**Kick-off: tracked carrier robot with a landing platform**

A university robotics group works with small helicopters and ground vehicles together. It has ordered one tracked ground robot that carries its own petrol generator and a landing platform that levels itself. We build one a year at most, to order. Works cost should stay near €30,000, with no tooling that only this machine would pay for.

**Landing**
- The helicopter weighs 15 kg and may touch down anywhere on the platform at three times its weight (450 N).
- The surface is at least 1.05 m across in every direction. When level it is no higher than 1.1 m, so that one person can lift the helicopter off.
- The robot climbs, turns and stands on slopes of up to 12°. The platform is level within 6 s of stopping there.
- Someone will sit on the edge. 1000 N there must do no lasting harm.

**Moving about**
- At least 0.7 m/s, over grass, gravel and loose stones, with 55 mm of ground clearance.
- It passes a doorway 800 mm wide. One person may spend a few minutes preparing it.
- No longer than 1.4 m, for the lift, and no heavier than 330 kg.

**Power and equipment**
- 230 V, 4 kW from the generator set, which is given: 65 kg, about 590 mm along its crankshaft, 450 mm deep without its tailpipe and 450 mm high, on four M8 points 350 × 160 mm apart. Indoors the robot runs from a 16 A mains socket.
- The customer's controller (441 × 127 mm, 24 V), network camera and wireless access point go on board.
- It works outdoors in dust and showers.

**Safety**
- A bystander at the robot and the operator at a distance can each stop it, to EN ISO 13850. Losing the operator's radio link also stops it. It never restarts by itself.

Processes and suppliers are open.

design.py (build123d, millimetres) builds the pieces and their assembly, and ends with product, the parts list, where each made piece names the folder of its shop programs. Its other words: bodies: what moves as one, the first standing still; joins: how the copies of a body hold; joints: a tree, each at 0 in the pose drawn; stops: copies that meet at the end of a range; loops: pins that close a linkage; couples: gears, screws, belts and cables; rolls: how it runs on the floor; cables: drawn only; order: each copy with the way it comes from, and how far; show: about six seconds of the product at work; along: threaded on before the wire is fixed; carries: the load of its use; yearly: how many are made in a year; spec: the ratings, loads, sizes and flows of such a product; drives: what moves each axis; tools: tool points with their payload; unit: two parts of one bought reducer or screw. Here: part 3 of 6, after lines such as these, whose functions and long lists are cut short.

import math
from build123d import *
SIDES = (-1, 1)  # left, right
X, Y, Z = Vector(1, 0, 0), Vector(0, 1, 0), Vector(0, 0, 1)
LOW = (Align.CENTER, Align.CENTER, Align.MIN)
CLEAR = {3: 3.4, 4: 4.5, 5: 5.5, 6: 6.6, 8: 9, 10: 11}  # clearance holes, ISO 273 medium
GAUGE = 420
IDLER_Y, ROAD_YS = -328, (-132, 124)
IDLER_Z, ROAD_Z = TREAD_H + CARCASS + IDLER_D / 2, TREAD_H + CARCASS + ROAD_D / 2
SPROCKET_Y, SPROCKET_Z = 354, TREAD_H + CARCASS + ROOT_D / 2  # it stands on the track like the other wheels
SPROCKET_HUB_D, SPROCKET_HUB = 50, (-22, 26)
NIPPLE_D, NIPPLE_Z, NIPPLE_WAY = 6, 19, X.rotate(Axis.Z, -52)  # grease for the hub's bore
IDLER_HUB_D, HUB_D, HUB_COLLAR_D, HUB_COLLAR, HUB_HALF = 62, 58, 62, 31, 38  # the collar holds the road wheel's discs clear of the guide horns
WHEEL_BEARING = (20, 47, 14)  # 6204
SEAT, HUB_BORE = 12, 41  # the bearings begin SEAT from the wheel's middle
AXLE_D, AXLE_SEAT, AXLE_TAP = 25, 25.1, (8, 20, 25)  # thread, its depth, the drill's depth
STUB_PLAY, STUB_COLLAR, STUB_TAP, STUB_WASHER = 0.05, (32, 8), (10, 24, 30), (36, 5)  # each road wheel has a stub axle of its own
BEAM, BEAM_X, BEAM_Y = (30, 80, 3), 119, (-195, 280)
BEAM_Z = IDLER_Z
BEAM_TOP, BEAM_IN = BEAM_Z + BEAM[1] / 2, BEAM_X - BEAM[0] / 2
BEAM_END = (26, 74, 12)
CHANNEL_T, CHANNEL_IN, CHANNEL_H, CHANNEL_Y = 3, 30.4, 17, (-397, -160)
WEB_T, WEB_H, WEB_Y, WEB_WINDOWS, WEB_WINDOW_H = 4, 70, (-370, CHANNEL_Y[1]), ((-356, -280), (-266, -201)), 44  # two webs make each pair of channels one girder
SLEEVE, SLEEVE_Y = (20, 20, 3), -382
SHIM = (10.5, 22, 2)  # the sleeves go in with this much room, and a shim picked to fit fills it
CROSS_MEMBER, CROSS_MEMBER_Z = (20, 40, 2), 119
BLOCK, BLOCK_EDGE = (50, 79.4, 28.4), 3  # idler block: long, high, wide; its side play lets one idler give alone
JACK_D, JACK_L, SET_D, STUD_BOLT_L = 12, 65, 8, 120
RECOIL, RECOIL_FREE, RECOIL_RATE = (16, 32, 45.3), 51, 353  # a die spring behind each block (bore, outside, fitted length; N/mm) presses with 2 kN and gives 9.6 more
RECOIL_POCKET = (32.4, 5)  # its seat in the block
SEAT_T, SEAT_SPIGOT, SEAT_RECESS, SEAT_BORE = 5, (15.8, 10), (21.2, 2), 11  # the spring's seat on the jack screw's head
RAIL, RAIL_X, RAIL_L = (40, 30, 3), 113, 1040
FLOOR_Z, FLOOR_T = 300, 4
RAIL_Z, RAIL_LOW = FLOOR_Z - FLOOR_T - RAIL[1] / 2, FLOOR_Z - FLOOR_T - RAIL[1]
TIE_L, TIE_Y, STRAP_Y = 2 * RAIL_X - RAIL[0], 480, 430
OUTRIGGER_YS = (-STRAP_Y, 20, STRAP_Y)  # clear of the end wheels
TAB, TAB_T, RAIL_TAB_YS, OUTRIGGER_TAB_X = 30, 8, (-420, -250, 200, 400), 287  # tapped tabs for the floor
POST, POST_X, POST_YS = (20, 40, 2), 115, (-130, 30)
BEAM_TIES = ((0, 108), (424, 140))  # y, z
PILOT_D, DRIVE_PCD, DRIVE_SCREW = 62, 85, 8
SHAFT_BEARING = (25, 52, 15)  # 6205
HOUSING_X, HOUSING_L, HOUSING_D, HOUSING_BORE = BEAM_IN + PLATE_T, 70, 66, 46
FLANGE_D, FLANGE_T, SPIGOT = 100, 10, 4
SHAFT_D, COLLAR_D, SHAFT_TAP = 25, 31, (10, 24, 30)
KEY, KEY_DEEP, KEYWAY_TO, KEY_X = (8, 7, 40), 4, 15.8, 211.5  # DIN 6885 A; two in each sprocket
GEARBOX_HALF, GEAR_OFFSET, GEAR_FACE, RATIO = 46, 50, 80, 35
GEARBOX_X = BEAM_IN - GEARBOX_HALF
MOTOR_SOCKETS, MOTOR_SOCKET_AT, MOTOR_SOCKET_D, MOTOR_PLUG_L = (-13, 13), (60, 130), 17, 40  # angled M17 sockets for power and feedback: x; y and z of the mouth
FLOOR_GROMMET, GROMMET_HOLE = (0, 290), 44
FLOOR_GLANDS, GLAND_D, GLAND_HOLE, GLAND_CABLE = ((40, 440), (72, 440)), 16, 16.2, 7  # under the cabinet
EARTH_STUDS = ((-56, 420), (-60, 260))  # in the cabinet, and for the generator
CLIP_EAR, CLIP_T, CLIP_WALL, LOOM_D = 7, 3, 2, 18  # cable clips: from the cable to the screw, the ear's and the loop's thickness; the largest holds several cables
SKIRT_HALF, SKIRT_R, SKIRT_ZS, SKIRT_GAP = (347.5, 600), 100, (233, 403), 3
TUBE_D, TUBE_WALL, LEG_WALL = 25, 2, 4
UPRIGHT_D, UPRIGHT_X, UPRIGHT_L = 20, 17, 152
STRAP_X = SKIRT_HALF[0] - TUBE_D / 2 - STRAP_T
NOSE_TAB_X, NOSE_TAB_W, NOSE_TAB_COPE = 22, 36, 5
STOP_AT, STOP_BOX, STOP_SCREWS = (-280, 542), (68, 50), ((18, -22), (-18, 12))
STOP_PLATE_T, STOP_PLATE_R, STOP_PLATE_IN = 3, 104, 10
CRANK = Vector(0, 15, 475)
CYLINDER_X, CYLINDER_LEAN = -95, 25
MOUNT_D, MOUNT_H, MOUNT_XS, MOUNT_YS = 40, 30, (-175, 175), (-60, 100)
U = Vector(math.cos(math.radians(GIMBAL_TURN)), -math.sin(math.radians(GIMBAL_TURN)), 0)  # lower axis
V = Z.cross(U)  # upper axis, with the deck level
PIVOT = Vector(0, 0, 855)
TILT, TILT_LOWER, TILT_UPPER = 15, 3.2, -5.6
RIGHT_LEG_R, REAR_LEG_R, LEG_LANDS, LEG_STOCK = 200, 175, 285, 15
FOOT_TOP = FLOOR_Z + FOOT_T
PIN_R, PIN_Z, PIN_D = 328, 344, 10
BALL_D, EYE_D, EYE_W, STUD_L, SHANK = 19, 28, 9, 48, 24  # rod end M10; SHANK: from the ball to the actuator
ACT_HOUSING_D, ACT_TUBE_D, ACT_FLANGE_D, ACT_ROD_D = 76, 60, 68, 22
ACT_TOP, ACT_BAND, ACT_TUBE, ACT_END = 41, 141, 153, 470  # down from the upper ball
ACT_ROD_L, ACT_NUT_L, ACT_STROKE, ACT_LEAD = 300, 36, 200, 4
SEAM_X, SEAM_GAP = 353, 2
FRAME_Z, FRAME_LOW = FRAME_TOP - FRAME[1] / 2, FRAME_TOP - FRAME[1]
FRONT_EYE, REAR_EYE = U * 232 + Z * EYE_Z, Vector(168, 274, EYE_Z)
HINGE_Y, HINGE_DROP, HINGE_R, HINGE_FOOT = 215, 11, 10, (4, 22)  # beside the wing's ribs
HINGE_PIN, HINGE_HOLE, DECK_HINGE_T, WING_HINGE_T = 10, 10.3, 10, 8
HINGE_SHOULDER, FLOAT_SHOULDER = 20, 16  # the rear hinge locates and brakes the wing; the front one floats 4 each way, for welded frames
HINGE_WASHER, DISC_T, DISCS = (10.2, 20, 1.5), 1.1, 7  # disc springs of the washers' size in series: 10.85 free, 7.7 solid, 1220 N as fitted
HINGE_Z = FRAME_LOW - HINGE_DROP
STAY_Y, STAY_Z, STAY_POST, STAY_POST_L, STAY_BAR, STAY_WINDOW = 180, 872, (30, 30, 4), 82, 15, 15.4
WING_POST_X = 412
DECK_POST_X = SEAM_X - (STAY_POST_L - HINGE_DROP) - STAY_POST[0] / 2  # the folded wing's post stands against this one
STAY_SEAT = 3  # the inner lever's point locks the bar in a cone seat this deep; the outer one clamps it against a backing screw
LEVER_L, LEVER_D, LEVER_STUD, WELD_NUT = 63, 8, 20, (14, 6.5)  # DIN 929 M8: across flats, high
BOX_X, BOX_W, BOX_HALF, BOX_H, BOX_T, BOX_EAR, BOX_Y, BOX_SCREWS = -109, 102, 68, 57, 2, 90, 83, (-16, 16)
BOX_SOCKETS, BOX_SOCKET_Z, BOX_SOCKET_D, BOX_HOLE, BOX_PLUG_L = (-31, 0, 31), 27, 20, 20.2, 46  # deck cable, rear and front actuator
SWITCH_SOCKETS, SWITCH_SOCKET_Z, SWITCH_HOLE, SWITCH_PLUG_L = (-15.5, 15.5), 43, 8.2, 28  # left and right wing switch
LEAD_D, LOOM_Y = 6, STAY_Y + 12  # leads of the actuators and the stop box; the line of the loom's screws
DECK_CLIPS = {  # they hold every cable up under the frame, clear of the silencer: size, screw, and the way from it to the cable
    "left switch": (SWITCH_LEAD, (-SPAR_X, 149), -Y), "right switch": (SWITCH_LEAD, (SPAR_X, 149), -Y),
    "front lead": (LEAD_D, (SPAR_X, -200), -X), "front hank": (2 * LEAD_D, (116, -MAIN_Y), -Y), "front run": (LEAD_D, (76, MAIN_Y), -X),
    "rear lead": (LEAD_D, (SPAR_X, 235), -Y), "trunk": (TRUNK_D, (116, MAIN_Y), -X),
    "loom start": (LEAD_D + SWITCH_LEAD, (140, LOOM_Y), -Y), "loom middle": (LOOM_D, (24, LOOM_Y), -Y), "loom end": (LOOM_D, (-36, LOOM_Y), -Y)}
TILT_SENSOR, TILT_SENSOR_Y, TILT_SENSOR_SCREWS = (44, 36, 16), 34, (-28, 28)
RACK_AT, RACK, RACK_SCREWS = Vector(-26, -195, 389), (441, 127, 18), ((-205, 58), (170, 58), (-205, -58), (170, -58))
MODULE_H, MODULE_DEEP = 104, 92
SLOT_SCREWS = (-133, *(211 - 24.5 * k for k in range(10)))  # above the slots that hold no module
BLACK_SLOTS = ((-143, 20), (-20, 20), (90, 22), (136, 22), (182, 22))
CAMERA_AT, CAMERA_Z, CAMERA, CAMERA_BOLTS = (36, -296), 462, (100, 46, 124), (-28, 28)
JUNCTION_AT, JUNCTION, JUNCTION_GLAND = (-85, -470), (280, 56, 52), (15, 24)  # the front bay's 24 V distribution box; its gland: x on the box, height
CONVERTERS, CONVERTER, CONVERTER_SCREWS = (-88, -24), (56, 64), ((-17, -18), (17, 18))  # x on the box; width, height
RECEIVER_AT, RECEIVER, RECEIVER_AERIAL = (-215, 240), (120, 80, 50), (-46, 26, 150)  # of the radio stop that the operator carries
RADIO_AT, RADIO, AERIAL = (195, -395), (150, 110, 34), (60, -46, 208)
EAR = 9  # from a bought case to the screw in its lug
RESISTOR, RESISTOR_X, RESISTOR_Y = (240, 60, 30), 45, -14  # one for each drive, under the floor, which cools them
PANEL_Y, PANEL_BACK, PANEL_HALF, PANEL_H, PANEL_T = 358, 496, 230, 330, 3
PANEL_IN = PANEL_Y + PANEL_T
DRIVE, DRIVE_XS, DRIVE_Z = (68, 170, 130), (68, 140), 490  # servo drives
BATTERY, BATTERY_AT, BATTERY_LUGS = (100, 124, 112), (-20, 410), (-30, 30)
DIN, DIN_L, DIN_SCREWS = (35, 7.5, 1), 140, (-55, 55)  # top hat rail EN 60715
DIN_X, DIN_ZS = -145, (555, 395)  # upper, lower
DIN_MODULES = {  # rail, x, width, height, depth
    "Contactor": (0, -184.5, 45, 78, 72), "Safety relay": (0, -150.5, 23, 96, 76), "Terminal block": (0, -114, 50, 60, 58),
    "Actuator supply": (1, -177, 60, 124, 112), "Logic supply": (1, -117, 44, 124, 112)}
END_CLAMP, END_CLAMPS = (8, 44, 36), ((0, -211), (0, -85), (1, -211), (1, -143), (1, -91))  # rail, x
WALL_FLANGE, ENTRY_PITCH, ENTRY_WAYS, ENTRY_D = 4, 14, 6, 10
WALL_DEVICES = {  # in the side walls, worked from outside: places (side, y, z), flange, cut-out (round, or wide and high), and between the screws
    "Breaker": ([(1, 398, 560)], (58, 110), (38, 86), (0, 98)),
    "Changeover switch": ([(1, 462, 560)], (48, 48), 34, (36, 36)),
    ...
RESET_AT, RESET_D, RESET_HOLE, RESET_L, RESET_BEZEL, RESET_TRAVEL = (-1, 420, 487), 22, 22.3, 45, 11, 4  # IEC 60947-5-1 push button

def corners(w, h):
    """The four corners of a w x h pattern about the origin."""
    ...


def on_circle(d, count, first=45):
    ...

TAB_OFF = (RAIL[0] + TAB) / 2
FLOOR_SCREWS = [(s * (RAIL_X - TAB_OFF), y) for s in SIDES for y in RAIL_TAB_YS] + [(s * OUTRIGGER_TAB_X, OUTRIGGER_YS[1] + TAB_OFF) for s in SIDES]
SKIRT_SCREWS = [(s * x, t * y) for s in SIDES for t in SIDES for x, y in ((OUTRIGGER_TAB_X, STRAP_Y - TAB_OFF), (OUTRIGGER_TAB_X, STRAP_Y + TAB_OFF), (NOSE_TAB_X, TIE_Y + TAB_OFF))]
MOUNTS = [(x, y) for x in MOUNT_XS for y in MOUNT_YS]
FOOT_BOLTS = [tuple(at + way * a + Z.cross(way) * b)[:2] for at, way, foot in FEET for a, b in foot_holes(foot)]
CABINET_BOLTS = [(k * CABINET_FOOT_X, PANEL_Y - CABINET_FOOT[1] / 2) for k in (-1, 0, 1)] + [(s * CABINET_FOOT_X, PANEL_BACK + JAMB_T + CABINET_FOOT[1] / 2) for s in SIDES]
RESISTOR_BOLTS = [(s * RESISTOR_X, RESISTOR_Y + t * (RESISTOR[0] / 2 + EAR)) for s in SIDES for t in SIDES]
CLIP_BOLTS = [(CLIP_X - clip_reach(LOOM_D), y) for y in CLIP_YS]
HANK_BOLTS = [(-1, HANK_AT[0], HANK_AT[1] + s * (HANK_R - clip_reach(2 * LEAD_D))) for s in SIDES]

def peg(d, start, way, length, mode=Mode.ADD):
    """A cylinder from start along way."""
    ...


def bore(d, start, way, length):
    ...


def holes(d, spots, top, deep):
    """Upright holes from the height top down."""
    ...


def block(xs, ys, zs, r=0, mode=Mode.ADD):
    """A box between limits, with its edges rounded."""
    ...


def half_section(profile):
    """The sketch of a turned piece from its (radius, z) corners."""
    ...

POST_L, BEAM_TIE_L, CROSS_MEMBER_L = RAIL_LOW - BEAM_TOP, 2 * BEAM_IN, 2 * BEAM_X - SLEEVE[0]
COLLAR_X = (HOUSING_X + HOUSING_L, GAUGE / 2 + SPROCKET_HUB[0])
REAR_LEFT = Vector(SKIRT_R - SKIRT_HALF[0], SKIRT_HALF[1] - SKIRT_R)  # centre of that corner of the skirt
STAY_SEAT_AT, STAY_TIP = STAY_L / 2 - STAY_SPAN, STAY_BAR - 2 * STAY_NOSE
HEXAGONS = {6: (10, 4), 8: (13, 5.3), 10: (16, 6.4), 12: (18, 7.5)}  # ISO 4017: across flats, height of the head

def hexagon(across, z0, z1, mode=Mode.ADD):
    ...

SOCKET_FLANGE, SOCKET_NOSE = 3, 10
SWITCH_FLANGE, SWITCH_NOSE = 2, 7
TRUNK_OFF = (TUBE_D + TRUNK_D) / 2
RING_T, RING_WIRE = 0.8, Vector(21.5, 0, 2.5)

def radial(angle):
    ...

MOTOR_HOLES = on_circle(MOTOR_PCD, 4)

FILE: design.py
def make_actuator_screw():
    """Tr16 x 4, with its clutch dog."""
    with BuildPart() as screw:
        revolve(half_section([(0, -127.5), (12, -127.5), (12, 0.1 - ACT_BAND), (6, 0.1 - ACT_BAND), (6, -ACT_TUBE - 0.1), (11, -ACT_TUBE - 0.1), (11, -ACT_TUBE - 6), (8, -ACT_TUBE - 6), (8, 44 - ACT_END), (0, 44 - ACT_END)]))
    return screw.part


def make_actuator_rod():
    """With the nut, which slides in the tube."""
    top = SHANK + ACT_ROD_L
    with BuildPart() as rod:
        revolve(half_section([(5, SHANK), (ACT_ROD_D / 2, SHANK), (ACT_ROD_D / 2, top - ACT_NUT_L), (ACT_TUBE_D / 2 - 2.1, top - ACT_NUT_L), (ACT_TUBE_D / 2 - 2.1, top), (8.1, top),
                              (8.1, STUD_L + 8), (0, STUD_L + 8), (0, STUD_L + 2), (5, STUD_L + 2)]))
    return rod.part


# ---- Bought: generator, about its crankshaft (x); the cylinder leans to the rear

BARREL = Plane((CYLINDER_X, 0, 0), x_dir=X, z_dir=radial(math.radians(CYLINDER_LEAN)))
ABOUT_X = Plane.YZ.location  # stands a piece turned about z on the crankshaft
CASE_X, CASE_R, SUMP = (-162, 12), 104, 133
COWL_X, COWL_R = -248, 120
TANK_X, TANK_Y, TANK_Z, TANK_SEAM = (-240, 12), (-137, 78), (134, 279), 204
FILLER, CLEANER_TOP = (-115, -27), 278
ALTERNATOR_X, ALTERNATOR_R = (90, 188, 213, 280), 84  # stator from, to; end shield to; cover to
GRILLE_R, GRILLE_HOLE, GRILLE_ROWS = 55, 9, [13 * k for k in range(-4, 5)]
OUTLET_X, OUTLET_Y, OUTLET_Z = (57, 207), (-92, 40), (94, 218)
BASE_Z = FLOOR_Z + MOUNT_H - CRANK.Z
OIL_ALERT, OIL_ALERT_SEAT = (20, 32, 14), Plane(X * -122 + radial(math.radians(148)) * (CASE_R + 1), x_dir=X, z_dir=radial(math.radians(148)))
EARTH_X = 118  # of the set's own earth stud
TAILPIPE, EXHAUST_WAY = Vector(10, 322, 220), Vector(1, 0.4, 0.2).normalized()


def make_crankcase():
    left, right = CASE_X
    with BuildPart() as case:
        peg(2 * CASE_R, (left, 0, 0), X, right - left - 22)
        with Locations(ABOUT_X * Pos(0, 0, right - 22)):
            Cone(CASE_R, 90, 22, align=LOW)
        block((left, -14), (-92, 100), (-SUMP + 6, -10), 10)
        block((left + 2, -30), (-98, 108), (-SUMP, -SUMP + 14), 3)
        for x, wide, r in ((-48, 12, CASE_R + 6), (-22, 5, CASE_R + 6), (-11, 4, CASE_R + 4), (2, 4, CASE_R - 3)):  # the side cover's joint and its ribs
            peg(2 * r, (x, 0, 0), X, wide)
        for x in (-96, -76):  # ribs above the number pad
            with Locations(ABOUT_X * Pos(0, 0, x) * Rot(0, 0, 120)):
                Cylinder(CASE_R + 3, 5, arc_size=42, align=(None, None, None))
        with Locations(OIL_ALERT_SEAT):
            Box(*OIL_ALERT, align=(Align.CENTER, Align.CENTER, Align.MAX))
        for y, z in on_circle(2 * CASE_R + 4, 7, 43):  # bolt bosses of the side cover
            peg(20, (-60, y, z), X, 42)
            peg(12, (-18, y, z), X, 7)
        for z in (32, -42):  # pads with tapped holes at the fan cover
            peg(24, (left + 14, -CASE_R - 8, z), Y, 34)
            bore(10, (left + 14, -CASE_R - 8, z), Y, 10)
        block((-136, -96), (-CASE_R - 10, -70), (-52, -34), 4)
        peg(22, (-88, -CASE_R - 12, -40), Y, 36)  # oil alert switch
        block((-132, -70), (-CASE_R - 3, -40), (-22, 36), 6)  # number pad
        for x in (-150, -42):  # pillars under the tank
            peg(20, (x, -84, 40), Z, TANK_Z[0] - 40)
            block((x - 13, x + 13), (-104, -72), (TANK_Z[0] - 12, TANK_Z[0] - 6), 2)  # lug and nut of the tank's stud
            peg(12, (x, -97, TANK_Z[0] - 10), -Z, 11)
        block((-160, -138), (-107, -103), (92, TANK_Z[0] - 7), 1.5)  # wire bracket and its bolt
        peg(11, (-149, -106, 106), -Y, 6)
        block((-52, -32), (-100, -50), (50, 112), 4)
        peg(34, (-40, -84, -98), Vector(0, -1, 0.8), 44)  # oil filler
        with Locations(BARREL * Pos(0, 0, 80)):
            Cylinder(46, 120, align=LOW)
        with Locations(*[BARREL * Pos(0, 0, 112 + 11 * k) for k in range(8)]):
            Box(116, 110, 4, align=LOW)  # fins
        with Locations(BARREL * Pos(0, 0, 198)):
            Box(100, 96, 70, align=LOW)  # head
        with Locations(BARREL * Pos(0, 0, 268)):
            Box(84, 72, 30, align=LOW)  # valve cover
        bore(176, (left + 12, 0, 0), X, right - left - 36)
        bore(30.1, (left, 0, 0), X, right - left)
        with Locations(BARREL):
            Cylinder(38.6, 200, align=LOW, mode=Mode.SUBTRACT)
    return case.part


def make_oil_alert():
    wide, long, high = OIL_ALERT
    with BuildPart() as alert:
        Box(wide, long, high, align=LOW)
        fillet(alert.edges().filter_by(lambda edge: edge.center().Z > 0), 2)
    return alert.part


def make_crankshaft():
    """With the flywheel fan and the alternator's rotor."""
    with BuildPart() as crank:
        peg(30, (COWL_X + 8, 0, 0), X, ALTERNATOR_X[2] - COWL_X - 10)
        peg(190, (-200, 0, 0), X, 32)
        with Locations(*[ABOUT_X * Rot(0, 0, 20 * k) * Pos(78, 0, -215) for k in range(18)]):
            Box(32, 3, 32)
        for x in (CYLINDER_X - 34, CYLINDER_X + 14):
            peg(112, (x, 0, 0), X, 20)
        peg(96, (ALTERNATOR_X[0] + 2, 0, 0), X, ALTERNATOR_X[1] - ALTERNATOR_X[0] - 4)
    return crank.part


def make_piston():
    """With its rod."""
    with BuildPart() as piston:
        with Locations(BARREL * Pos(0, 0, 116)):
            Cylinder(38.5, 54, align=LOW)
        with Locations(BARREL):
            Box(14, 22, 120, align=LOW)
        peg(52, (CYLINDER_X - 13, 0, 0), X, 26)
        bore(30.1, (CYLINDER_X - 13, 0, 0), X, 26)
    return piston.part


def make_fan_cover():
    with BuildPart() as cover:
        with BuildSketch(Plane.YZ.offset(COWL_X)) as outline:
            Circle(COWL_R)
            Polygon((0, 0), (104, -56), (158, 40), (150, 90), (40, 110), align=None)
            fillet(outline.vertices().filter_by(lambda v: v.X > 140), 16)
        extrude(amount=CASE_X[0] - COWL_X)
        fillet(cover.faces().sort_by(Axis.X)[0].edges(), 10)
        block((-232, -186), (-COWL_R - 3, -100), (-48, -14), 2)  # plate
        peg(40, (-190, -96, 56), Vector(0, -1, 0.45), 16)  # seat of the engine switch
        for y, z in ((140, 74), (130, 22)):  # flange bolts
            peg(11, (COWL_X + 2, y, z), -X, 7)
        bore(2 * COWL_R - 30, (COWL_X + 3, 0, 0), X, CASE_X[0] - COWL_X)
    return cover.part


def make_engine_switch():
    way = Vector(0, -1, 0.45).normalized()
    with BuildPart() as knob:
        with Locations(Plane(Vector(-190, -96, 56) + way * 16, x_dir=X, z_dir=way)):
            Cylinder(15, 6, align=LOW)
            Box(36, 9, 15, rotation=(0, 0, 20), align=LOW)
    return knob.part


def make_recoil_starter():
    """Along z, which points away from the fan cover."""
    with BuildPart() as starter:
        revolve(half_section([(0, 52), (38, 52), (42, 55), (60, 53), (74, 48), (84, 39), (89, 28), (91, 4), (102, 4), (102, 0), (88, 0), (86, 27), (81, 37), (72, 45), (59, 49), (37, 47), (37, 8), (0, 8)]))
        with Locations((0, 0, 40)), PolarLocations(61, 26):
            Box(30, 6, 20, align=LOW, mode=Mode.SUBTRACT)  # air slots
        with Locations((0, 0, 14)), PolarLocations(89, 5, -130, 170):
            Box(16, 30, 5, align=LOW, mode=Mode.SUBTRACT)
        for x, y in on_circle(204, 3, 30):
            peg(18, (x, y, 0), Z, 5)
            peg(11, (x, y, 5), Z, 6)
        peg(20, (-38, 74, 20), Vector(-0.45, 1, 0), 26)  # rope guide
        peg(13, (-47, 94, 20), Vector(-0.45, 1, 0), 26)
        with Locations(Pos(-60, 122, 20) * Rot(0, 0, 24)):
            block((-35, 35), (-10, 10), (-11, 11), 6)  # grip
    return starter.part

def make_fuel_tank():
    (x0, x1), (y0, y1), (low, high) = TANK_X, TANK_Y, TANK_Z
    mid, wide, long = Vector((x0 + x1) / 2, (y0 + y1) / 2), x1 - x0, y1 - y0
    with BuildPart() as tank:
        for end, less, r, way in ((low, 14, 16, 0), (high, 16, 20, -1)):
            for z, inset in ((TANK_SEAM, 0), (end, less)):
                with BuildSketch(Plane(mid + Z * z)):
                    RectangleRounded(wide - inset, long - inset, 32 - inset / 2)
            loft(ruled=True)
            fillet(tank.faces().filter_by(Plane.XY).sort_by(Axis.Z)[way].edges(), r)
        with BuildSketch(Plane(mid + Z * (TANK_SEAM - 1.5))):
            RectangleRounded(wide + 10, long + 10, 37)  # welded seam
        extrude(amount=3)
        with BuildSketch(Plane.YZ):
            Polygon((-10, low - 1), (y1 + 9, low - 1), (y1 + 9, low + 26), (20, low + 22), align=None)  # clears the cylinder
        extrude(amount=wide, both=True, mode=Mode.SUBTRACT)
        with Locations((*FILLER, high - 1)):
            Cone(66, 30, 10, align=LOW)
    return tank.part


def make_fuel_cap():
    with BuildPart() as cap:
        peg(52, (0, 0, 0), Z, 17)
        fillet(cap.edges().sort_by(Axis.Z)[-1], 4)
        with PolarLocations(31, 8):
            Cylinder(8, 17, align=LOW, mode=Mode.SUBTRACT)
    return cap.part


def make_air_cleaner():
    with BuildPart() as cleaner:
        with BuildSketch(Plane((-200, 205, 176))):
            RectangleRounded(134, 186, 28)
        extrude(amount=CLEANER_TOP - 176, taper=3)
        fillet(cleaner.faces().sort_by(Axis.Z)[-1].edges(), 21)
        block((-268, -260), (150, 154), (180, CLEANER_TOP - 24), 1)  # rib
        block((-270, -130), (109, 301), (166, 184), 4)
        block((-236, -150), (TANK_Y[1] + 6, 130), (196, 268), 8)  # intake
        block((-262, -204), (236, 276), (66, 170), 8)  # elbow down to the carburettor
        block((-268, -204), (160, 272), (58, 68), 3)
    return cleaner.part


def make_wing_nut():
    with BuildPart() as nut:
        peg(12, (0, 0, 0), Z, 9)
        for s in SIDES:
            peg(13, (s * 10, -1.5, 10), Y, 3)
    return nut.part


def make_carburettor():
    with BuildPart() as carburettor:
        block((-258, -204), (172, 232), (68, 122), 8)
        peg(30, (-210, 208, 97), X, CYLINDER_X - 50 + 210)  # to the inlet port
        peg(26, (-236, 200, 120), Z, 22)
        peg(18, (-270, 204, 96), X, 14)  # choke
        with BuildSketch(Plane.YZ.offset(-244)) as plate:  # governor plate, with its shelf and two screws
            Polygon((88, 124), (150, 112), (176, 112), (176, 140), (156, 158), (104, 158), align=None)
            fillet(plate.vertices(), 4)
        extrude(amount=2)
        block((-244, -170), (104, 156), (156, 158))
        for y, z in ((112, 140), (150, 134)):
            peg(9, (-243, y, z), -X, 5)
        peg(10, (-268, 250, 74), Z, 26)  # fuel tap
        peg(8, (-267, 250, 92), -Y, 44)
    return carburettor.part


def make_float_bowl():
    with BuildPart() as bowl:
        peg(48, (-236, 204, 58), -Z, 32)
        fillet(bowl.edges().sort_by(Axis.Z)[0], 10)
        peg(11, (-236, 204, 28), -Z, 9)
    return bowl.part


def make_silencer():
    with BuildPart() as silencer:
        block((-124, 56), (118, 298), (168, 280), 14)
        for z in range(190, 262, 14):  # slots of the guard
            block((52, 57), (140, 276), (z, z + 6), mode=Mode.SUBTRACT)
        peg(32, (CYLINDER_X + 50, 208, 97), X, 52)  # from the exhaust port
        peg(34, (-8, 208, 78), Z, 96)
        block((14, 60), (112, 190), (78, 176), 5)  # heat shield
        for z in (200, 248):  # screws of the guard
            peg(10, (36, 120, z), -Y, 6)
        with BuildLine() as tail:  # the deflector turns the exhaust up and out to the right, past the cabinet
            FilletPolyline(TAILPIPE - Y * 40, TAILPIPE, TAILPIPE + EXHAUST_WAY * 40, radius=24)
        with BuildSketch(Plane(TAILPIPE - Y * 40, z_dir=Y)):
            Circle(14)
        sweep(path=tail.wire())
        bore(24, TAILPIPE + EXHAUST_WAY * 40, -EXHAUST_WAY, 20)
    return silencer.part


def make_alternator():
    start, (stator, shield, cover, _) = CASE_X[1], ALTERNATOR_X
    with BuildPart() as housing:
        revolve(ABOUT_X * half_section([(15.1, start), (90, start), (90, stator - 8), (93, stator - 8), (93, stator), (ALTERNATOR_R, stator), (ALTERNATOR_R, shield), (90, shield), (90, cover),
                                        (15.1, cover), (15.1, cover - 8), (80, cover - 8), (80, start + 8), (15.1, start + 8)]), Axis.X)
        for y, z in on_circle(184, 4, 41):  # through bolts and their bosses
            peg(17, (start + 2, y, z), X, stator - start - 2)
            peg(17, (shield, y, z), X, cover - shield)
            peg(7, (stator, y, z), X, shield - stator)
        block((20, 70), (-97, -82), (-34, 22), 5)  # cover of the air outlet
        peg(5, (start + 4, -72, 54), X, stator - start - 10)  # rib
        peg(11, (stator - 18, -90, 24), X, 17)  # lug and screw of that cover
        block((shield + 1, cover - 1), (-92, -82), (22, 28), 1)  # ledge and window of the end shield
        block((shield + 3, cover - 3), (-95, -85), (4, 18), mode=Mode.SUBTRACT)
        block((OUTLET_X[0] + 8, OUTLET_X[1] - 8), (-36, 30), (81, OUTLET_Z[0]))  # saddle of the socket box
        block((150, 200), (-70, 80), (-SUMP, -81), 3)  # foot
    return housing.part


def make_alternator_stator():
    """Laminations and windings."""
    first, last = ALTERNATOR_X[:2]
    with BuildPart() as stator:
        revolve(half_section([(54, first - 22), (74, first - 22), (74, first), (80, first), (80, last), (74, last), (74, last + 14), (54, last + 14), (54, last), (49, last), (49, first), (54, first)]))
    return stator.part


def make_alternator_cover():
    """Along z."""
    length = ALTERNATOR_X[3] - ALTERNATOR_X[2]
    with BuildPart() as cover:
        with BuildSketch(Plane.XZ) as half:
            Polygon((84, 0), (88, 0), (84, length), (0, length), (0, length - 4), (80, length - 4), align=None)
            fillet([v for v in half.vertices() if v.X > 70 and v.Y > 10], 20)
        revolve()
        with Locations((0, 0, 8)), PolarLocations(86, 36):  # air slots
            Box(26, 6, 24, align=LOW, mode=Mode.SUBTRACT)
        with BuildSketch(Plane.XY.offset(length)):  # grille in the end face
            with Locations(*[(x, y) for x in GRILLE_ROWS for y in GRILLE_ROWS if math.hypot(x, y) < GRILLE_R]):
                Rectangle(GRILLE_HOLE, GRILLE_HOLE)
        extrude(amount=-4, mode=Mode.SUBTRACT)
    return cover.part


def make_socket_box():
    with BuildPart() as box:
        block(OUTLET_X, OUTLET_Y, OUTLET_Z, 7)
    return box.part


def make_socket_fascia():
    (left, right), front = OUTLET_X, OUTLET_Y[0]
    with BuildPart() as fascia:
        block((left + 5, right - 3), (front - 3, front), (OUTLET_Z[0] - 2, OUTLET_Z[1] - 5), 1)
        peg(11, (EARTH_X, front - 3, 101), -Y, 3)  # screw
        bore(4, (EARTH_X, front - 6, 101), Y, 2)
    return fascia.part


def make_socket_panel():
    """With the set's own earth stud under it."""
    (left, right), front = OUTLET_X, OUTLET_Y[0] - 3
    with BuildPart() as panel:
        block((left + 10, right - 6), (front - 2, front), (130, 209))
        peg(13, (EARTH_X, front, 126), -Y, 6)
    return panel.part


def make_socket_bolt():
    with BuildPart() as bolt:
        peg(20, (0, 0, 0), Z, 2)
        hexagon(12, 2, 8)
        bore(5, (0, 0, 5), Z, 3)
    return bolt.part


def make_socket():
    """CEE 7/3 under a sprung flap, along z."""
    with BuildPart() as socket:
        block((-25, 25), (-25, 25), (0, 6), 2)
        block((-19, 19), (-29, 22), (3, 13), 4)
        peg(9, (-15, 27, 7), X, 30)
    return socket.part


def make_generator_base():
    with BuildPart() as base:
        for y in MOUNT_YS:
            block((MOUNT_XS[0] - 22, MOUNT_XS[1] + 28), (y - CRANK.Y - 22, y - CRANK.Y + 22), (BASE_Z, -SUMP))
        block((-130, -70), [y - CRANK.Y for y in MOUNT_YS], (BASE_Z, -SUMP))
        holes(8, [(x, y - CRANK.Y) for x, y in MOUNTS], -SUMP, -SUMP - BASE_Z)
    return base.part


# ---- Bought: electrics. Each stands on z = 0

def lugs(spots, way):
    """Fixing lugs of a case, 3 thick."""
    for x, y in spots:
        with Locations((x, y, 0)):
            Box(*((4 * EAR - 4, 14) if way == X else (14, 4 * EAR - 4)), 3, align=LOW)


def make_backplane():
    wide, high, deep = RACK
    with BuildPart() as rack:
        block((-wide / 2, wide / 2), (-high / 2, high / 2), (0, 4))
        block((-wide / 2, wide / 2), (-high / 2 + 13, high / 2 - 13), (0, deep))
        for x, w in BLACK_SLOTS:  # connector blocks
            block((x, x + w), (-high / 2 + 14, high / 2 - 16), (deep - 2, deep + 46), 2)
            block((x + 3, x + w - 3), (high / 2 - 30, high / 2 - 19), (deep + 44, deep + 49), 1)  # latch, and the screw under it
            peg(6, (x + w / 2, high / 2 - 38, deep + 46), Z, 2)
        for x in SLOT_SCREWS:
            peg(4, (x, high / 2 - 9, 4), Z, 2)
        for x in (8, 32, 66, 114, 160, 206):  # empty slots
            block((x, x + 12), (-34, 34), (deep - 2, deep + 9), 1)
        holes(CLEAR[4], RACK_SCREWS, 4, 4)
    return rack.part


def make_module(wide):
    """A plug-in module: vents above; a raised label field, a sunk panel and a row of lamps in front."""
    with BuildPart() as module:
        block((0, wide), (-MODULE_H / 2, MODULE_H / 2), (0, MODULE_DEEP), 3)
        with BuildSketch(Plane.XY.offset(MODULE_DEEP)):
            with BuildLine():
                left, right, top = 3, wide - 3, MODULE_H / 2 - 4
                Polyline((right, top - 8), (right, top), (left, top), (left, top - 8))
                ThreePointArc((left, top - 8), (wide / 2, top - 12), (right, top - 8))
            make_face()
        extrude(amount=2)
        with Locations(*[(wide / 2, MODULE_H / 2, z) for z in range(12, 72, 7)]):
            Box(wide - 8, 4, 3, mode=Mode.SUBTRACT)
        holes(3, [(wide - 6, 26 - 8 * k) for k in range(8)], MODULE_DEEP, 1)
        if wide > 30:  # Ethernet and serial ports
            block((6, 22), (-46, -32), (MODULE_DEEP - 10, MODULE_DEEP), mode=Mode.SUBTRACT)
            block((26, 37), (-30, -2), (MODULE_DEEP - 1, MODULE_DEEP + 5), 2)
            peg(11, (11, -20, MODULE_DEEP), Z, 8)  # round socket
            bore(6, (11, -20, MODULE_DEEP), Z, 8)
            with Locations(*[(0, MODULE_H / 2 - down, z) for down in (7, 16) for z in range(14, 66, 5)]):  # vents in its side
                Box(4, 6, 2, mode=Mode.SUBTRACT)
        else:
            block((4, wide - 9), (-44, 22), (MODULE_DEEP - 1, MODULE_DEEP), mode=Mode.SUBTRACT)
    return module.part


def make_camera_stand():
    with BuildPart() as stand_:
        peg(74, (0, 0, 0), Z, 3)
        revolve(half_section([(0, 3), (20, 3), (11, 16), (11, CAMERA_Z - FLOOR_Z - 44), (15, CAMERA_Z - FLOOR_Z - 40), (15, CAMERA_Z - FLOOR_Z - CAMERA[1] / 2), (0, CAMERA_Z - FLOOR_Z - CAMERA[1] / 2)]))
        holes(CLEAR[4], [(x, 0) for x in CAMERA_BOLTS], 3, 3)
    return stand_.part


CAMERA_FACE = -46


def make_camera():
    wide, high, long = CAMERA
    with BuildPart() as camera:
        with BuildSketch(Plane.XZ.offset(-CAMERA_FACE)):
            Ellipse(wide / 2, high / 2)
        extrude(amount=-long)
        fillet(camera.edges().filter_by(GeomType.ELLIPSE), 4)
        for s in SIDES:  # seam between its halves
            block((s * (wide / 2 - 0.8), s * wide), (CAMERA_FACE + 6, CAMERA_FACE + long - 6), (-0.4, 0.4), mode=Mode.SUBTRACT)
        with BuildSketch(Plane.XZ.offset(-CAMERA_FACE)):  # lamp and button
            with Locations((30, 2)):
                SlotOverall(14, 3)
            with Locations((-30, 0)):
                Circle(4)
        extrude(amount=-1, mode=Mode.SUBTRACT)
        with BuildSketch(Plane.XY.offset(high / 2)):  # microphone
            with Locations((0, CAMERA_FACE + 32)):
                SlotOverall(16, 3, rotation=90)
        extrude(amount=-2, mode=Mode.SUBTRACT)
    return camera.part


def make_camera_lens():
    with BuildPart() as lens:
        revolve(half_section([(0, 0), (16, 0), (16, 5), (11, 6), (11, 14), (7, 14), (7, 11), (0, 12)]))
    return lens.part


CONVERTER_HOLES = [(at + x, y) for at in CONVERTERS for x, y in CONVERTER_SCREWS]


def make_distribution_box():
    long, wide, high = JUNCTION
    spots = [(s * (long / 2 + EAR), 0) for s in SIDES]
    with BuildPart() as box:
        block((-long / 2, long / 2), (-wide / 2, wide / 2), (0, high), 4)
        lugs(spots, X)
        holes(CLEAR[4], spots, 3, 3)
        holes(4, CONVERTER_HOLES, high, 8)
        peg(22, (JUNCTION_GLAND[0], 0, high), Z, JUNCTION_GLAND[1])
    return box.part


def make_converter():
    wide, high = CONVERTER
    with BuildPart() as converter:
        block((-wide / 2, wide / 2), (-36, 44), (0, high), 6)
        holes(9, CONVERTER_SCREWS, high, high - 3)  # screw wells
        holes(CLEAR[4], CONVERTER_SCREWS, 3, 3)
    return converter.part


def make_stop_receiver():
    (long, wide, high), (x, y, tall) = RECEIVER, RECEIVER_AERIAL
    spots = [(s * (long / 2 + EAR), 0) for s in SIDES]
    with BuildPart() as receiver:
        block((-long / 2, long / 2), (-wide / 2, wide / 2), (0, high), 4)
        lugs(spots, X)
        holes(CLEAR[4], spots, 3, 3)
        peg(15, (0, wide / 2, high / 2), Y, 14)  # gland
        with Locations((x, y, high)):
            Cone(5, 3, tall - high, align=LOW)
    return receiver.part


def make_access_point():
    (wide, long, high), (x, y, tall) = RADIO, AERIAL
    spots = [(0, s * (long / 2 + EAR)) for s in SIDES]
    with BuildPart() as radio:
        block((-wide / 2, wide / 2), (-long / 2, long / 2), (0, high), 8)
        block((-wide / 2 + 16, wide / 2 - 36), (-long / 2 + 14, long / 2 - 14), (high - 8, high + 4), 4)
        lugs(spots, Y)
        holes(CLEAR[4], spots, 3, 3)
        for ports, deep in (((-38, -22), 10), ((10, 30), 4)):  # ports and power socket in its front
            block(ports, (-long / 2, deep - long / 2), (11, 23), mode=Mode.SUBTRACT)
        bore(6, (42, -long / 2, high / 2), Y, 6)
        holes(6, [(0, 0)], high + 4, 1)  # lamp
        with Locations((x, y, high - 4)):
            Cone(6.5, 3, tall - high + 4, align=LOW)
    return radio.part


DRIVE_PLUG = 4


def make_servo_drive():
    wide, high, deep = DRIVE
    spots = [(0, s * (high / 2 + EAR)) for s in SIDES]
    with BuildPart() as drive:
        block((-wide / 2, wide / 2), (-high / 2, high / 2), (0, deep), 2)
        with Locations(*[(x, 0, 22) for x in range(-26, 27, 13)]):
            Box(7, high, 32, mode=Mode.SUBTRACT)  # air ways of the heat sink
        for s in SIDES:
            block((-26, 26), (s * (high / 2 - 2), s * (high / 2 + DRIVE_PLUG)), (56, deep - 8), 1)  # plugs
        lugs(spots, Y)
        holes(CLEAR[4], spots, 3, 3)
    return drive.part


def make_braking_resistor():
    long, wide, high = RESISTOR
    spots = [(s * (long / 2 + EAR), 0) for s in SIDES]
    with BuildPart() as resistor:
        block((-long / 2, long / 2), (-wide / 2, wide / 2), (0, high), 2)
        lugs(spots, X)
        holes(CLEAR[4], spots, 3, 3)
    return resistor.part


def make_backup_battery():
    wide, high, deep = BATTERY
    spots = [(x, s * (high / 2 + EAR)) for x in BATTERY_LUGS for s in SIDES]
    with BuildPart() as battery:
        block((-wide / 2, wide / 2), (-high / 2, high / 2), (0, deep), 2)
        lugs(spots, Y)
        holes(CLEAR[4], spots, 3, 3)
    return battery.part


def make_mounting_rail():
    wide, high, t = DIN
    with BuildPart() as rail:
        block((-DIN_L / 2, DIN_L / 2), (-13.5, 13.5), (0, high))
        block((-DIN_L / 2, DIN_L / 2), (-wide / 2, wide / 2), (high - t, high))
        block((-DIN_L / 2, DIN_L / 2), (t - 13.5, 13.5 - t), (t, high), mode=Mode.SUBTRACT)
        holes(CLEAR[4], [(x, 0) for x in DIN_SCREWS], t, t)
    return rail.part


def rail_foot(wide):
    """The sprung foot that grips the mounting rail."""
    rail, top, t = DIN
    block((-wide / 2, wide / 2), (-rail / 2, rail / 2), (top - t, top), mode=Mode.SUBTRACT)
    block((-wide / 2, wide / 2), (1.5 - rail / 2, rail / 2 - 1.5), (0, top), mode=Mode.SUBTRACT)


def make_rail_device(name):
    _, _, wide, high, deep = DIN_MODULES[name]
    with BuildPart() as device:
        block((-wide / 2, wide / 2), (-high / 2, high / 2), (3, deep - 12), 1.5)
        block((-wide / 2, wide / 2), (-high / 2 + 16, high / 2 - 16), (DIN[1], deep), 1.5)
        rail_foot(wide)
        holes(5, corners(wide / 2, high - 16), deep - 12, 3)  # terminal screws
    return device.part


def make_end_clamp():
    wide, high, deep = END_CLAMP
    with BuildPart() as clamp:
        block((-wide / 2, wide / 2), (-high / 2, high / 2), (3, deep), 1)
        rail_foot(wide)
    return clamp.part


def wall_flange(name):
    """A device's sealed flange on the cabinet's wall, which lies from z = 0 down."""
    _, size, _, screws = WALL_DEVICES[name]
    with BuildSketch() as sketch:
        RectangleRounded(*size, 3)
        with Locations(*set(corners(*screws))):
            Circle(CLEAR[4] / 2, mode=Mode.SUBTRACT)
    extrude(sketch.sketch, WALL_FLANGE)


def make_breaker():
    with BuildPart() as breaker:
        wall_flange("Breaker")
        block((-18, 18), (-42, 42), (-48, 0))
        block((-24, 24), (-36, 36), (1, 19), 2)  # the flap over its lever, and the flap's hinge
        peg(8, (-18, 37, 9), X, 36)
    return breaker.part


def make_rotary_switch(name):
    with BuildPart() as switch:
        wall_flange(name)
        peg(32, (0, 0, 0), -Z, 48)
        peg(26, (0, 0, WALL_FLANGE), Z, 6)
        block((-4, 4), (-14, 19), (8, 26), 2)  # knob
    return switch.part


def make_reset_switch():
    """The wall lies from z = 0 down."""
    r = RESET_D / 2
    with BuildPart() as switch:
        revolve(half_section([(0, -RESET_L), (r - 1, -RESET_L), (r - 1, -12), (r, -12), (r, 0), (14.5, 0), (14.5, RESET_BEZEL - 1), (13.5, RESET_BEZEL), (r + 0.1, RESET_BEZEL), (r + 0.1, 1), (0, 1)]))
    return switch.part


def make_reset_button():
    with BuildPart() as button:
        peg(RESET_D, (0, 0, 1 + RESET_TRAVEL), Z, RESET_BEZEL - RESET_TRAVEL - 1)
    return button.part


def make_mains_inlet():
    """IEC 60309, with its cap on."""
    with BuildPart() as inlet:
        wall_flange("Mains inlet")
        revolve(half_section([(0, -30), (22, -30), (22, 2), (24, 2), (24, 34), (27, 34), (27, 42), (0, 42)]))
    return inlet.part


def make_filter(name, fan=0):
    """A filter mat behind rain louvres; fan: how far the fan reaches into the cabinet."""
    with BuildPart() as grille:
        wall_flange(name)
        block((-30, 30), (-41, 41), (2, 14), 2)
        with Locations(*[(0, y, 0) for y in range(-30, 31, 10)]):
            Box(52, 5, 14, align=LOW, mode=Mode.SUBTRACT)
        if fan:
            revolve(half_section([(34, 0), (37, 0), (37, -fan), (34, -fan)]))
            peg(30, (0, 0, 0), -Z, fan)
    return grille.part


ENTRY_ZS = [ENTRY_PITCH * (k - (ENTRY_WAYS - 1) / 2) for k in range(ENTRY_WAYS)]


def make_cable_entry():
    """A split frame that takes cables with their plugs on. Its inserts seal and grip each cable, and the spare ones are blind"""
    with BuildPart() as entry:
        wall_flange("Cable entry")
        block((-10, 10), (-43, 43), (2, 12), 1.5)
        holes(ENTRY_D, [(0, z) for z in ENTRY_ZS], 12, 12)
    return entry.part


def make_inclinometer():
    with BuildPart() as sensor:
        block(*[(-size / 2, size / 2) for size in TILT_SENSOR[:2]], (0, TILT_SENSOR[2]), 2)
        block((TILT_SENSOR_SCREWS[0] - 6, TILT_SENSOR_SCREWS[1] + 6), (-8, 8), (0, 6))
        holes(3, [(x, 0) for x in TILT_SENSOR_SCREWS], 6, 6)
    return sensor.part


def make_stop_box():
    side, high = STOP_BOX
    with BuildPart() as box:
        block((-side / 2, side / 2), (-side / 2, side / 2), (0, high), 3)
        with BuildSketch(Plane.XY.offset(high - 14)):  # seam of the lid
            Rectangle(side + 2, side + 2)
            RectangleRounded(side - 1.6, side - 1.6, 2.2, mode=Mode.SUBTRACT)
        extrude(amount=0.8, mode=Mode.SUBTRACT)
        holes(6, corners(side - 14, side - 14), high, 3)  # its sunk screws
        peg(26, (0, 0, high), Z, 10)
        bore(14.2, (0, 0, high - 6), Z, 16)
        peg(18, (-side / 2 + 1, 12, 24), -X, 14)  # gland
        holes(4, STOP_SCREWS, 11, 11)
    return box.part


def make_stop_button():
    with BuildPart() as button:
        revolve(half_section([(0, -1), (7, -1), (7, 15), (17, 15), (17, 24), (20, 26), (20, 32), (15, 35), (0, 36)]))
    return button.part


# ---- Where the copies lie

def at(origin, z=Z, x=None):
    return Plane(Vector(origin), x_dir=x, z_dir=z).location


def upright(origin, normal, up=Z):
    """For a flat piece whose y points up."""
    return at(origin, normal, up.cross(normal))


def moved(place, point):
    return (place * Pos(point)).position


def turned(place, way):
    return moved(place, way) - place.position


CROSS = Pos(PIVOT) * Location((0, 0, 0), U, TILT_LOWER) * Pos(-PIVOT)
DECK = CROSS * Pos(PIVOT) * Location((0, 0, 0), V, TILT_UPPER) * Pos(-PIVOT)
HALVES = [Rot(0, 0, 180), Rot(0, 0, 0)]  # left and right, for what is the same turned round
WHEELS = [at((s * GAUGE / 2, y, z), X * s, Y) for s in SIDES for y, z in ((IDLER_Y, IDLER_Z), *((y, ROAD_Z) for y in ROAD_YS))]
IDLERS, ROAD_WHEELS = WHEELS[::3], [w for k, w in enumerate(WHEELS) if k % 3]
SHAFTS = [at((0, SPROCKET_Y, SPROCKET_Z), X * s, Y) for s in SIDES]
GEARBOXES = [Pos(s * GEARBOX_X, SPROCKET_Y, SPROCKET_Z) for s in SIDES]
MOTORS = [box * at((0, -GEAR_FACE, GEAR_OFFSET), -Y, X) for box in GEARBOXES]
WHEEL_BEARINGS = [w * Pos(0, 0, z) for w in WHEELS for z in (-SEAT - WHEEL_BEARING[2], SEAT)]
SHAFT_BEARINGS = [shaft * Pos(0, 0, z) for shaft in SHAFTS for z in (HOUSING_X, COLLAR_X[0] - SHAFT_BEARING[2])]
SKIRT_Z, STOP_Z = sum(SKIRT_ZS) / 2, SKIRT_ZS[1] + TUBE_D / 2
ENGINE, FLOOR_LOW = Pos(CRANK), FLOOR_Z - FLOOR_T
RINGS = [at((x, y, FLOOR_Z), Z, -Y) for x, y in EARTH_STUDS]
STUBS = [at((0, y, ROAD_Z), X * s, Y) for s in SIDES for y in ROAD_YS]
SPROCKETS = [shaft * Pos(0, 0, GAUGE / 2) for shaft in SHAFTS]
MOTOR_PLUGS = [motor * at((x, *MOTOR_SOCKET_AT), -Z) for motor in MOTORS for x in MOTOR_SOCKETS]
TRUNK = V * REAR_LEG_R + U * TRUNK_OFF
FASCIA_Y = OUTLET_Y[0] - 3
FOOT_PINS, PIN_WAYS = [U * PIN_R + Z * PIN_Z, V * PIN_R + Z * PIN_Z], [V, -U]  # front, rear; the pins' axes
EYES, EYE_WAYS = [moved(DECK, eye) for eye in (FRONT_EYE, REAR_EYE)], [turned(DECK, way) for way in (V, U)]
RODS = [(eye - pin).normalized() for pin, eye in zip(FOOT_PINS, EYES)]
CASES = [at(eye, rod, X.cross(rod)) for eye, rod in zip(EYES, RODS)]
BALLS = [(pin, -V if k == 0 else way) for k, (pin, way) in enumerate(zip(FOOT_PINS, PIN_WAYS))] + list(zip(EYES, EYE_WAYS))
ROD_ENDS = [at(ball, out, way.cross(out)) for (ball, way), out in zip(BALLS, [-rod for rod in RODS] + RODS)]
SENSOR_BOX = DECK * Pos(BOX_X, 0, FRAME_LOW - BOX_T - BOX_H)
SOCKETS = [SENSOR_BOX * at((x, BOX_HALF, BOX_SOCKET_Z), Y, Z) for x in BOX_SOCKETS]
PLUGS = [socket * Pos(0, 0, SOCKET_FLANGE + SOCKET_NOSE) for socket in SOCKETS]
SWITCH_SEATS = [SENSOR_BOX * at((x, BOX_HALF, SWITCH_SOCKET_Z), Y, X) for x in SWITCH_SOCKETS]
SWITCH_PLUGS = [socket * Pos(0, 0, SWITCH_FLANGE + SWITCH_NOSE) for socket in SWITCH_SEATS]
NUT_TOP = SHANK + ACT_ROD_L  # from an actuator's lower ball
RECOIL_Y = IDLER_Y + BLOCK[0] / 2 - RECOIL_POCKET[1]
SPRING_SEAT_Y = RECOIL_Y + RECOIL[2] + SEAT_T
BACKPLANE = at(RACK_AT, -Y, X)
STAY_POSTS = [(s * x, STAY_Y) for x in (DECK_POST_X, WING_POST_X) for s in SIDES]
STAY_PLAY = (STAY_WINDOW - STAY_BAR) / 2  # the levers press the bar to the window's far side
STAYS = [DECK * at((s * (DECK_POST_X - STAY_SEAT_AT), STAY_Y + STAY_PLAY, STAY_Z), Y, X * s) for s in SIDES]
LEVERS = [DECK * at((x, y + STAY_PLAY - STAY_BAR / 2 + STAY_SEAT * (abs(x) == DECK_POST_X) - LEVER_STUD, STAY_Z), -Y, Z) for x, y in STAY_POSTS]
STAY_SETS = [DECK * at((x, y, STAY_Z), way) for (x, y), way in zip(STAY_POSTS[2:] * 2, (-X, X, Y, Y))]  # on the axes of the level screws, then of the backing screws
HINGES = [(s, t) for s in SIDES for t in SIDES]
WING_LUG_YS = {-1: HINGE_Y + FLOAT_SHOULDER / 2, 1: HINGE_Y + HINGE_WASHER[2] + WING_HINGE_T / 2}  # front, rear
FRONT_HINGES, REAR_HINGES = ([DECK * at((s * SEAM_X, t * HINGE_Y, HINGE_Z), Y * t) for s in SIDES] for t in SIDES)
CLIPS = ([(d, DECK * at((*screw, FRAME_LOW), -Z, way)) for d, screw, way in DECK_CLIPS.values()] + [(LOOM_D, Pos(x, y, FLOOR_Z)) for x, y in CLIP_BOLTS]
         + [(2 * LEAD_D, at((side * PANEL_HALF, y, z), X * side, Z * s)) for (side, y, z), s in zip(HANK_BOLTS, SIDES)])
CLIP_SIZES = sorted({d for d, _ in CLIPS})


def on_rail(rail, x):
    return upright((x, PANEL_IN, DIN_ZS[rail]), Y)


def on_wall(side, y, z):
    return upright((side * PANEL_HALF, y, z), X * side)


def hinge_lug(side, end, outward, y, t):
    """The lug that reaches under the wing (outward 1) or the deck (-1); y is its middle."""
    x_dir = X * side * outward
    normal = x_dir.cross(-Z)
    return DECK * at(Vector(side * SEAM_X, end * y, HINGE_Z) - normal * t / 2, normal, x_dir)


PLACES = {
    "Track beam": [at((s * BEAM_X, sum(BEAM_Y) / 2, BEAM_Z), Z, Y) for s in SIDES],
    "Beam end": [upright((s * BEAM_X, y, BEAM_Z), Y * t) for y, t in zip(BEAM_Y, SIDES) for s in SIDES],
    "Axle boss": [at((s * BEAM_IN, y, ROAD_Z), X * s, -Z) for s in SIDES for y in ROAD_YS],
    "Take-up channel": [at((s * BEAM_X, CHANNEL_Y[0], BEAM_Z + t * (BEAM[1] / 2 + CHANNEL_T)), Z * -t, Y) for t in SIDES for s in SIDES],
    "Take-up web": [upright((s * BEAM_X + t * (CHANNEL_IN / 2 + CHANNEL_T + WEB_T / 2) - WEB_T / 2, 0, BEAM_Z), X) for s in SIDES for t in SIDES],
    "Drive plate": [upright((x, SPROCKET_Y, SPROCKET_Z), X) for x in (-HOUSING_X, BEAM_IN)],
    "Post": [at((s * POST_X, y, BEAM_TOP + POST_L / 2), Y, Z) for s in SIDES for y in POST_YS],
    "Beam tie": [at((0, y, z), Y, X) for y, z in BEAM_TIES],
    "Floor rail": [at((s * RAIL_X, 0, RAIL_Z), Z, Y) for s in SIDES],
    "Outrigger": [at((s * (RAIL_X + RAIL[0] / 2 + TIE_L / 2), y, RAIL_Z), -Z, X * s) for s in SIDES for y in OUTRIGGER_YS] + [at((0, t * TIE_Y, RAIL_Z), -Z, X) for t in SIDES],
    "Floor tab": [Pos(x, y, FLOOR_LOW - TAB_T) for x, y in FLOOR_SCREWS + SKIRT_SCREWS],
    "Cross member": [at((0, SLEEVE_Y, CROSS_MEMBER_Z), -Z, X)],
    "Bolt sleeve": [at((s * BEAM_X, SLEEVE_Y, BEAM_Z - SHIM[2] / 2), Y, Z) for s in SIDES],
    "Sleeve shim": [Pos(s * BEAM_X, SLEEVE_Y, BEAM_TOP - SHIM[2]) for s in SIDES],
    "Stud": [Pos(s * BEAM_X, SLEEVE_Y, BEAM_Z + STUD_BOLT_L / 2 - 2) for s in SIDES],
    "Stud nut": [at((s * BEAM_X, SLEEVE_Y, BEAM_Z + t * (BEAM[1] / 2 + CHANNEL_T)), Z * t, X) for t in SIDES for s in SIDES],
    "Idler block": [upright((s * BEAM_X, IDLER_Y, IDLER_Z), X) for s in SIDES],

    "Recoil spring": [upright((s * BEAM_X, RECOIL_Y, BEAM_Z), Y) for s in SIDES],
    "Spring seat": [upright((s * BEAM_X, SPRING_SEAT_Y, BEAM_Z), -Y) for s in SIDES],
    "Jack screw": [upright((s * BEAM_X, SPRING_SEAT_Y - SEAT_RECESS[1] + HEXAGONS[JACK_D][1], BEAM_Z), -Y) for s in SIDES],
    "Jack nut": [upright((s * BEAM_X, BEAM_Y[0] - BEAM_END[2], BEAM_Z), -Y) for s in SIDES],
    "Axle": [at((0, IDLER_Y, IDLER_Z), X, Y)],
    "Axle set screw": [at((s * BEAM_X, IDLER_Y - AXLE_D / 2 - 10, IDLER_Z), -Y) for s in SIDES],
    "Stub axle": STUBS,
    "Stub washer": [stub * at(Z * BEAM_IN, -Z) for stub in STUBS],
    "Stub bolt": [stub * at(Z * (BEAM_IN - STUB_WASHER[1]), -Z) for stub in STUBS],
    "Idler": [w * Rot(0, 0, 10) for w in IDLERS],
    "Road wheel hub": ROAD_WHEELS,
    **{name: [w * Rot(flip, 0, 0) * Pos(0, 0, HUB_COLLAR) for w in ROAD_WHEELS for flip in (180, 0)] for name in ("Road wheel disc", "Road wheel rim")},
    "Wheel bearing inner": WHEEL_BEARINGS,
    "Wheel bearing outer": WHEEL_BEARINGS,
    "Wheel spacer": [w * Pos(0, 0, -SEAT) for w in WHEELS],
    "Axle washer": [w * Pos(0, 0, SEAT + WHEEL_BEARING[2]) for w in WHEELS],
    "Axle screw": [w * Pos(0, 0, SEAT + WHEEL_BEARING[2] + 2) for w in WHEELS],
    "Hub cap": [w * Pos(0, 0, SEAT + WHEEL_BEARING[2]) for w in WHEELS],
    "Track": [Pos(s * GAUGE / 2, 0, 0) for s in SIDES],
    "Sprocket": SPROCKETS,
    "Grease nipple": [sprocket * at(Z * NIPPLE_Z + NIPPLE_WAY * SPROCKET_HUB_D / 2, NIPPLE_WAY, Z.cross(NIPPLE_WAY)) for sprocket in SPROCKETS],
    "Sprocket shaft": SHAFTS,
    "Key": [shaft * at((s * (SHAFT_D / 2 - KEY_DEEP), 0, KEY_X), X * s, Z) for shaft in SHAFTS for s in SIDES],
    "Gearbox key": [shaft * at((SHAFT_D / 2 - KEY_DEEP, 0, GEARBOX_X), X, Z) for shaft in SHAFTS],
    "Sprocket washer": [shaft * Pos(0, 0, GAUGE / 2 + SPROCKET_HUB[1]) for shaft in SHAFTS],
    "Sprocket screw": [shaft * Pos(0, 0, GAUGE / 2 + SPROCKET_HUB[1] + 2.5) for shaft in SHAFTS],
    "Bearing housing": [shaft * Pos(0, 0, HOUSING_X) for shaft in SHAFTS],
    "Shaft bearing inner": SHAFT_BEARINGS,
    "Shaft bearing outer": SHAFT_BEARINGS,
    "Shaft spacer": [shaft * Pos(0, 0, HOUSING_X + SHAFT_BEARING[2]) for shaft in SHAFTS],
    "Circlip": [shaft * Pos(0, 0, HOUSING_X - 1.2) for shaft in SHAFTS],
    "Housing screw": [shaft * Pos(x, y, HOUSING_X + FLANGE_T) for shaft in SHAFTS for x, y in on_circle(DRIVE_PCD, 4)],
    "Gearbox case": GEARBOXES,
    "Gearbox output": GEARBOXES,
    **{name: MOTORS for name in ("Gearbox input", "Motor case", "Motor stator", "Motor rotor", "Motor brake", "Motor encoder")},
    "Motor screw": [motor * Pos(x, y, 10) for motor in MOTORS for x, y in MOTOR_HOLES],
    "Motor plug": MOTOR_PLUGS,
    "Floor tray": [Pos(0, 0, FLOOR_LOW)],
    "Floor screw": [Pos(x, y, FLOOR_Z) for x, y in FLOOR_SCREWS],
    "Foot screw": [Pos(x, y, FOOT_TOP) for x, y in FOOT_BOLTS + CABINET_BOLTS],
    "Foot nut": [at((x, y, FLOOR_LOW), -Z) for x, y in FOOT_BOLTS + CABINET_BOLTS],
    "Earth stud": [at((x, y, FLOOR_LOW), -Z) for x, y in EARTH_STUDS],
    "Ring terminal": RINGS,
    "Earth nut": [Pos(x, y, FLOOR_Z + RING_T) for x, y in EARTH_STUDS],
    "Grommet": [Pos(*FLOOR_GROMMET, FLOOR_Z)],
    "Gland": [at((x, y, FLOOR_LOW), -Z) for x, y in FLOOR_GLANDS],
    "Gland nut": [Pos(x, y, FLOOR_Z) for x, y in FLOOR_GLANDS],
    "Braking resistor": [at((s * RESISTOR_X, RESISTOR_Y, FLOOR_LOW), -Z, Y) for s in SIDES],
    "Resistor screw": [at((x, y, FLOOR_LOW - 3), -Z) for x, y in RESISTOR_BOLTS],
    **{f"Cable clip {size}": [place for d, place in CLIPS if d == size] for size in CLIP_SIZES},
    "Clip screw": [place * Pos(0, 0, CLIP_T) for _, place in CLIPS],
    "Skirt rail": [half * Pos(0, 0, z) for half in HALVES for z in SKIRT_ZS],
    "Skirt upright": [half * at((UPRIGHT_X, t * SKIRT_HALF[1], SKIRT_Z), X, Z) for half in HALVES for t in SIDES],
    "Skirt panel": [half * Pos(0, 0, SKIRT_Z) * Rot(flip, 0, 0) for half in HALVES for flip in (0, 180)],
    "Skirt strap": [half * upright((STRAP_X, t * STRAP_Y, SKIRT_Z), X) for half in HALVES for t in SIDES],
    "Skirt tab": [half * Pos(OUTRIGGER_TAB_X, t * STRAP_Y, FLOOR_Z) for half in HALVES for t in SIDES],
    "Nose tab": [half * at((NOSE_TAB_X, t * (TIE_Y + TAB_OFF), FLOOR_Z + TAB_T * (t < 0)), Z * t, X) for half in HALVES for t in SIDES],
    "Skirt bolt": [Pos(x, y, FLOOR_Z + TAB_T) for x, y in SKIRT_SCREWS],
    "Stop plate": [Pos(REAR_LEFT + Z * STOP_Z)],
    "Stop box": [Pos(*STOP_AT, STOP_Z + STOP_PLATE_T)],
    "Stop button": [Pos(*STOP_AT, STOP_Z + STOP_PLATE_T + STOP_BOX[1])],
    "Stop screw": [at((STOP_AT[0] + x, STOP_AT[1] + y, STOP_Z), -Z) for x, y in STOP_SCREWS],
    **{name: [Pos(x, y, FLOOR_Z) for x, y in MOUNTS] for name in ("Mount foot", "Mount rubber", "Mount top")},
    "Mount nut": [at((x, y, FLOOR_LOW), -Z) for x, y in MOUNTS],
    **{name: [ENGINE] for name in ("Generator base", "Crankcase", "Crankshaft", "Piston", "Fan cover", "Engine switch", "Fuel tank", "Air cleaner", "Carburettor", "Float bowl", "Silencer",
                                   "Alternator", "Socket box", "Socket fascia", "Socket panel")},
    "Oil alert": [ENGINE * OIL_ALERT_SEAT.location],
    "Recoil starter": [ENGINE * upright((COWL_X, 0, 0), -X)],
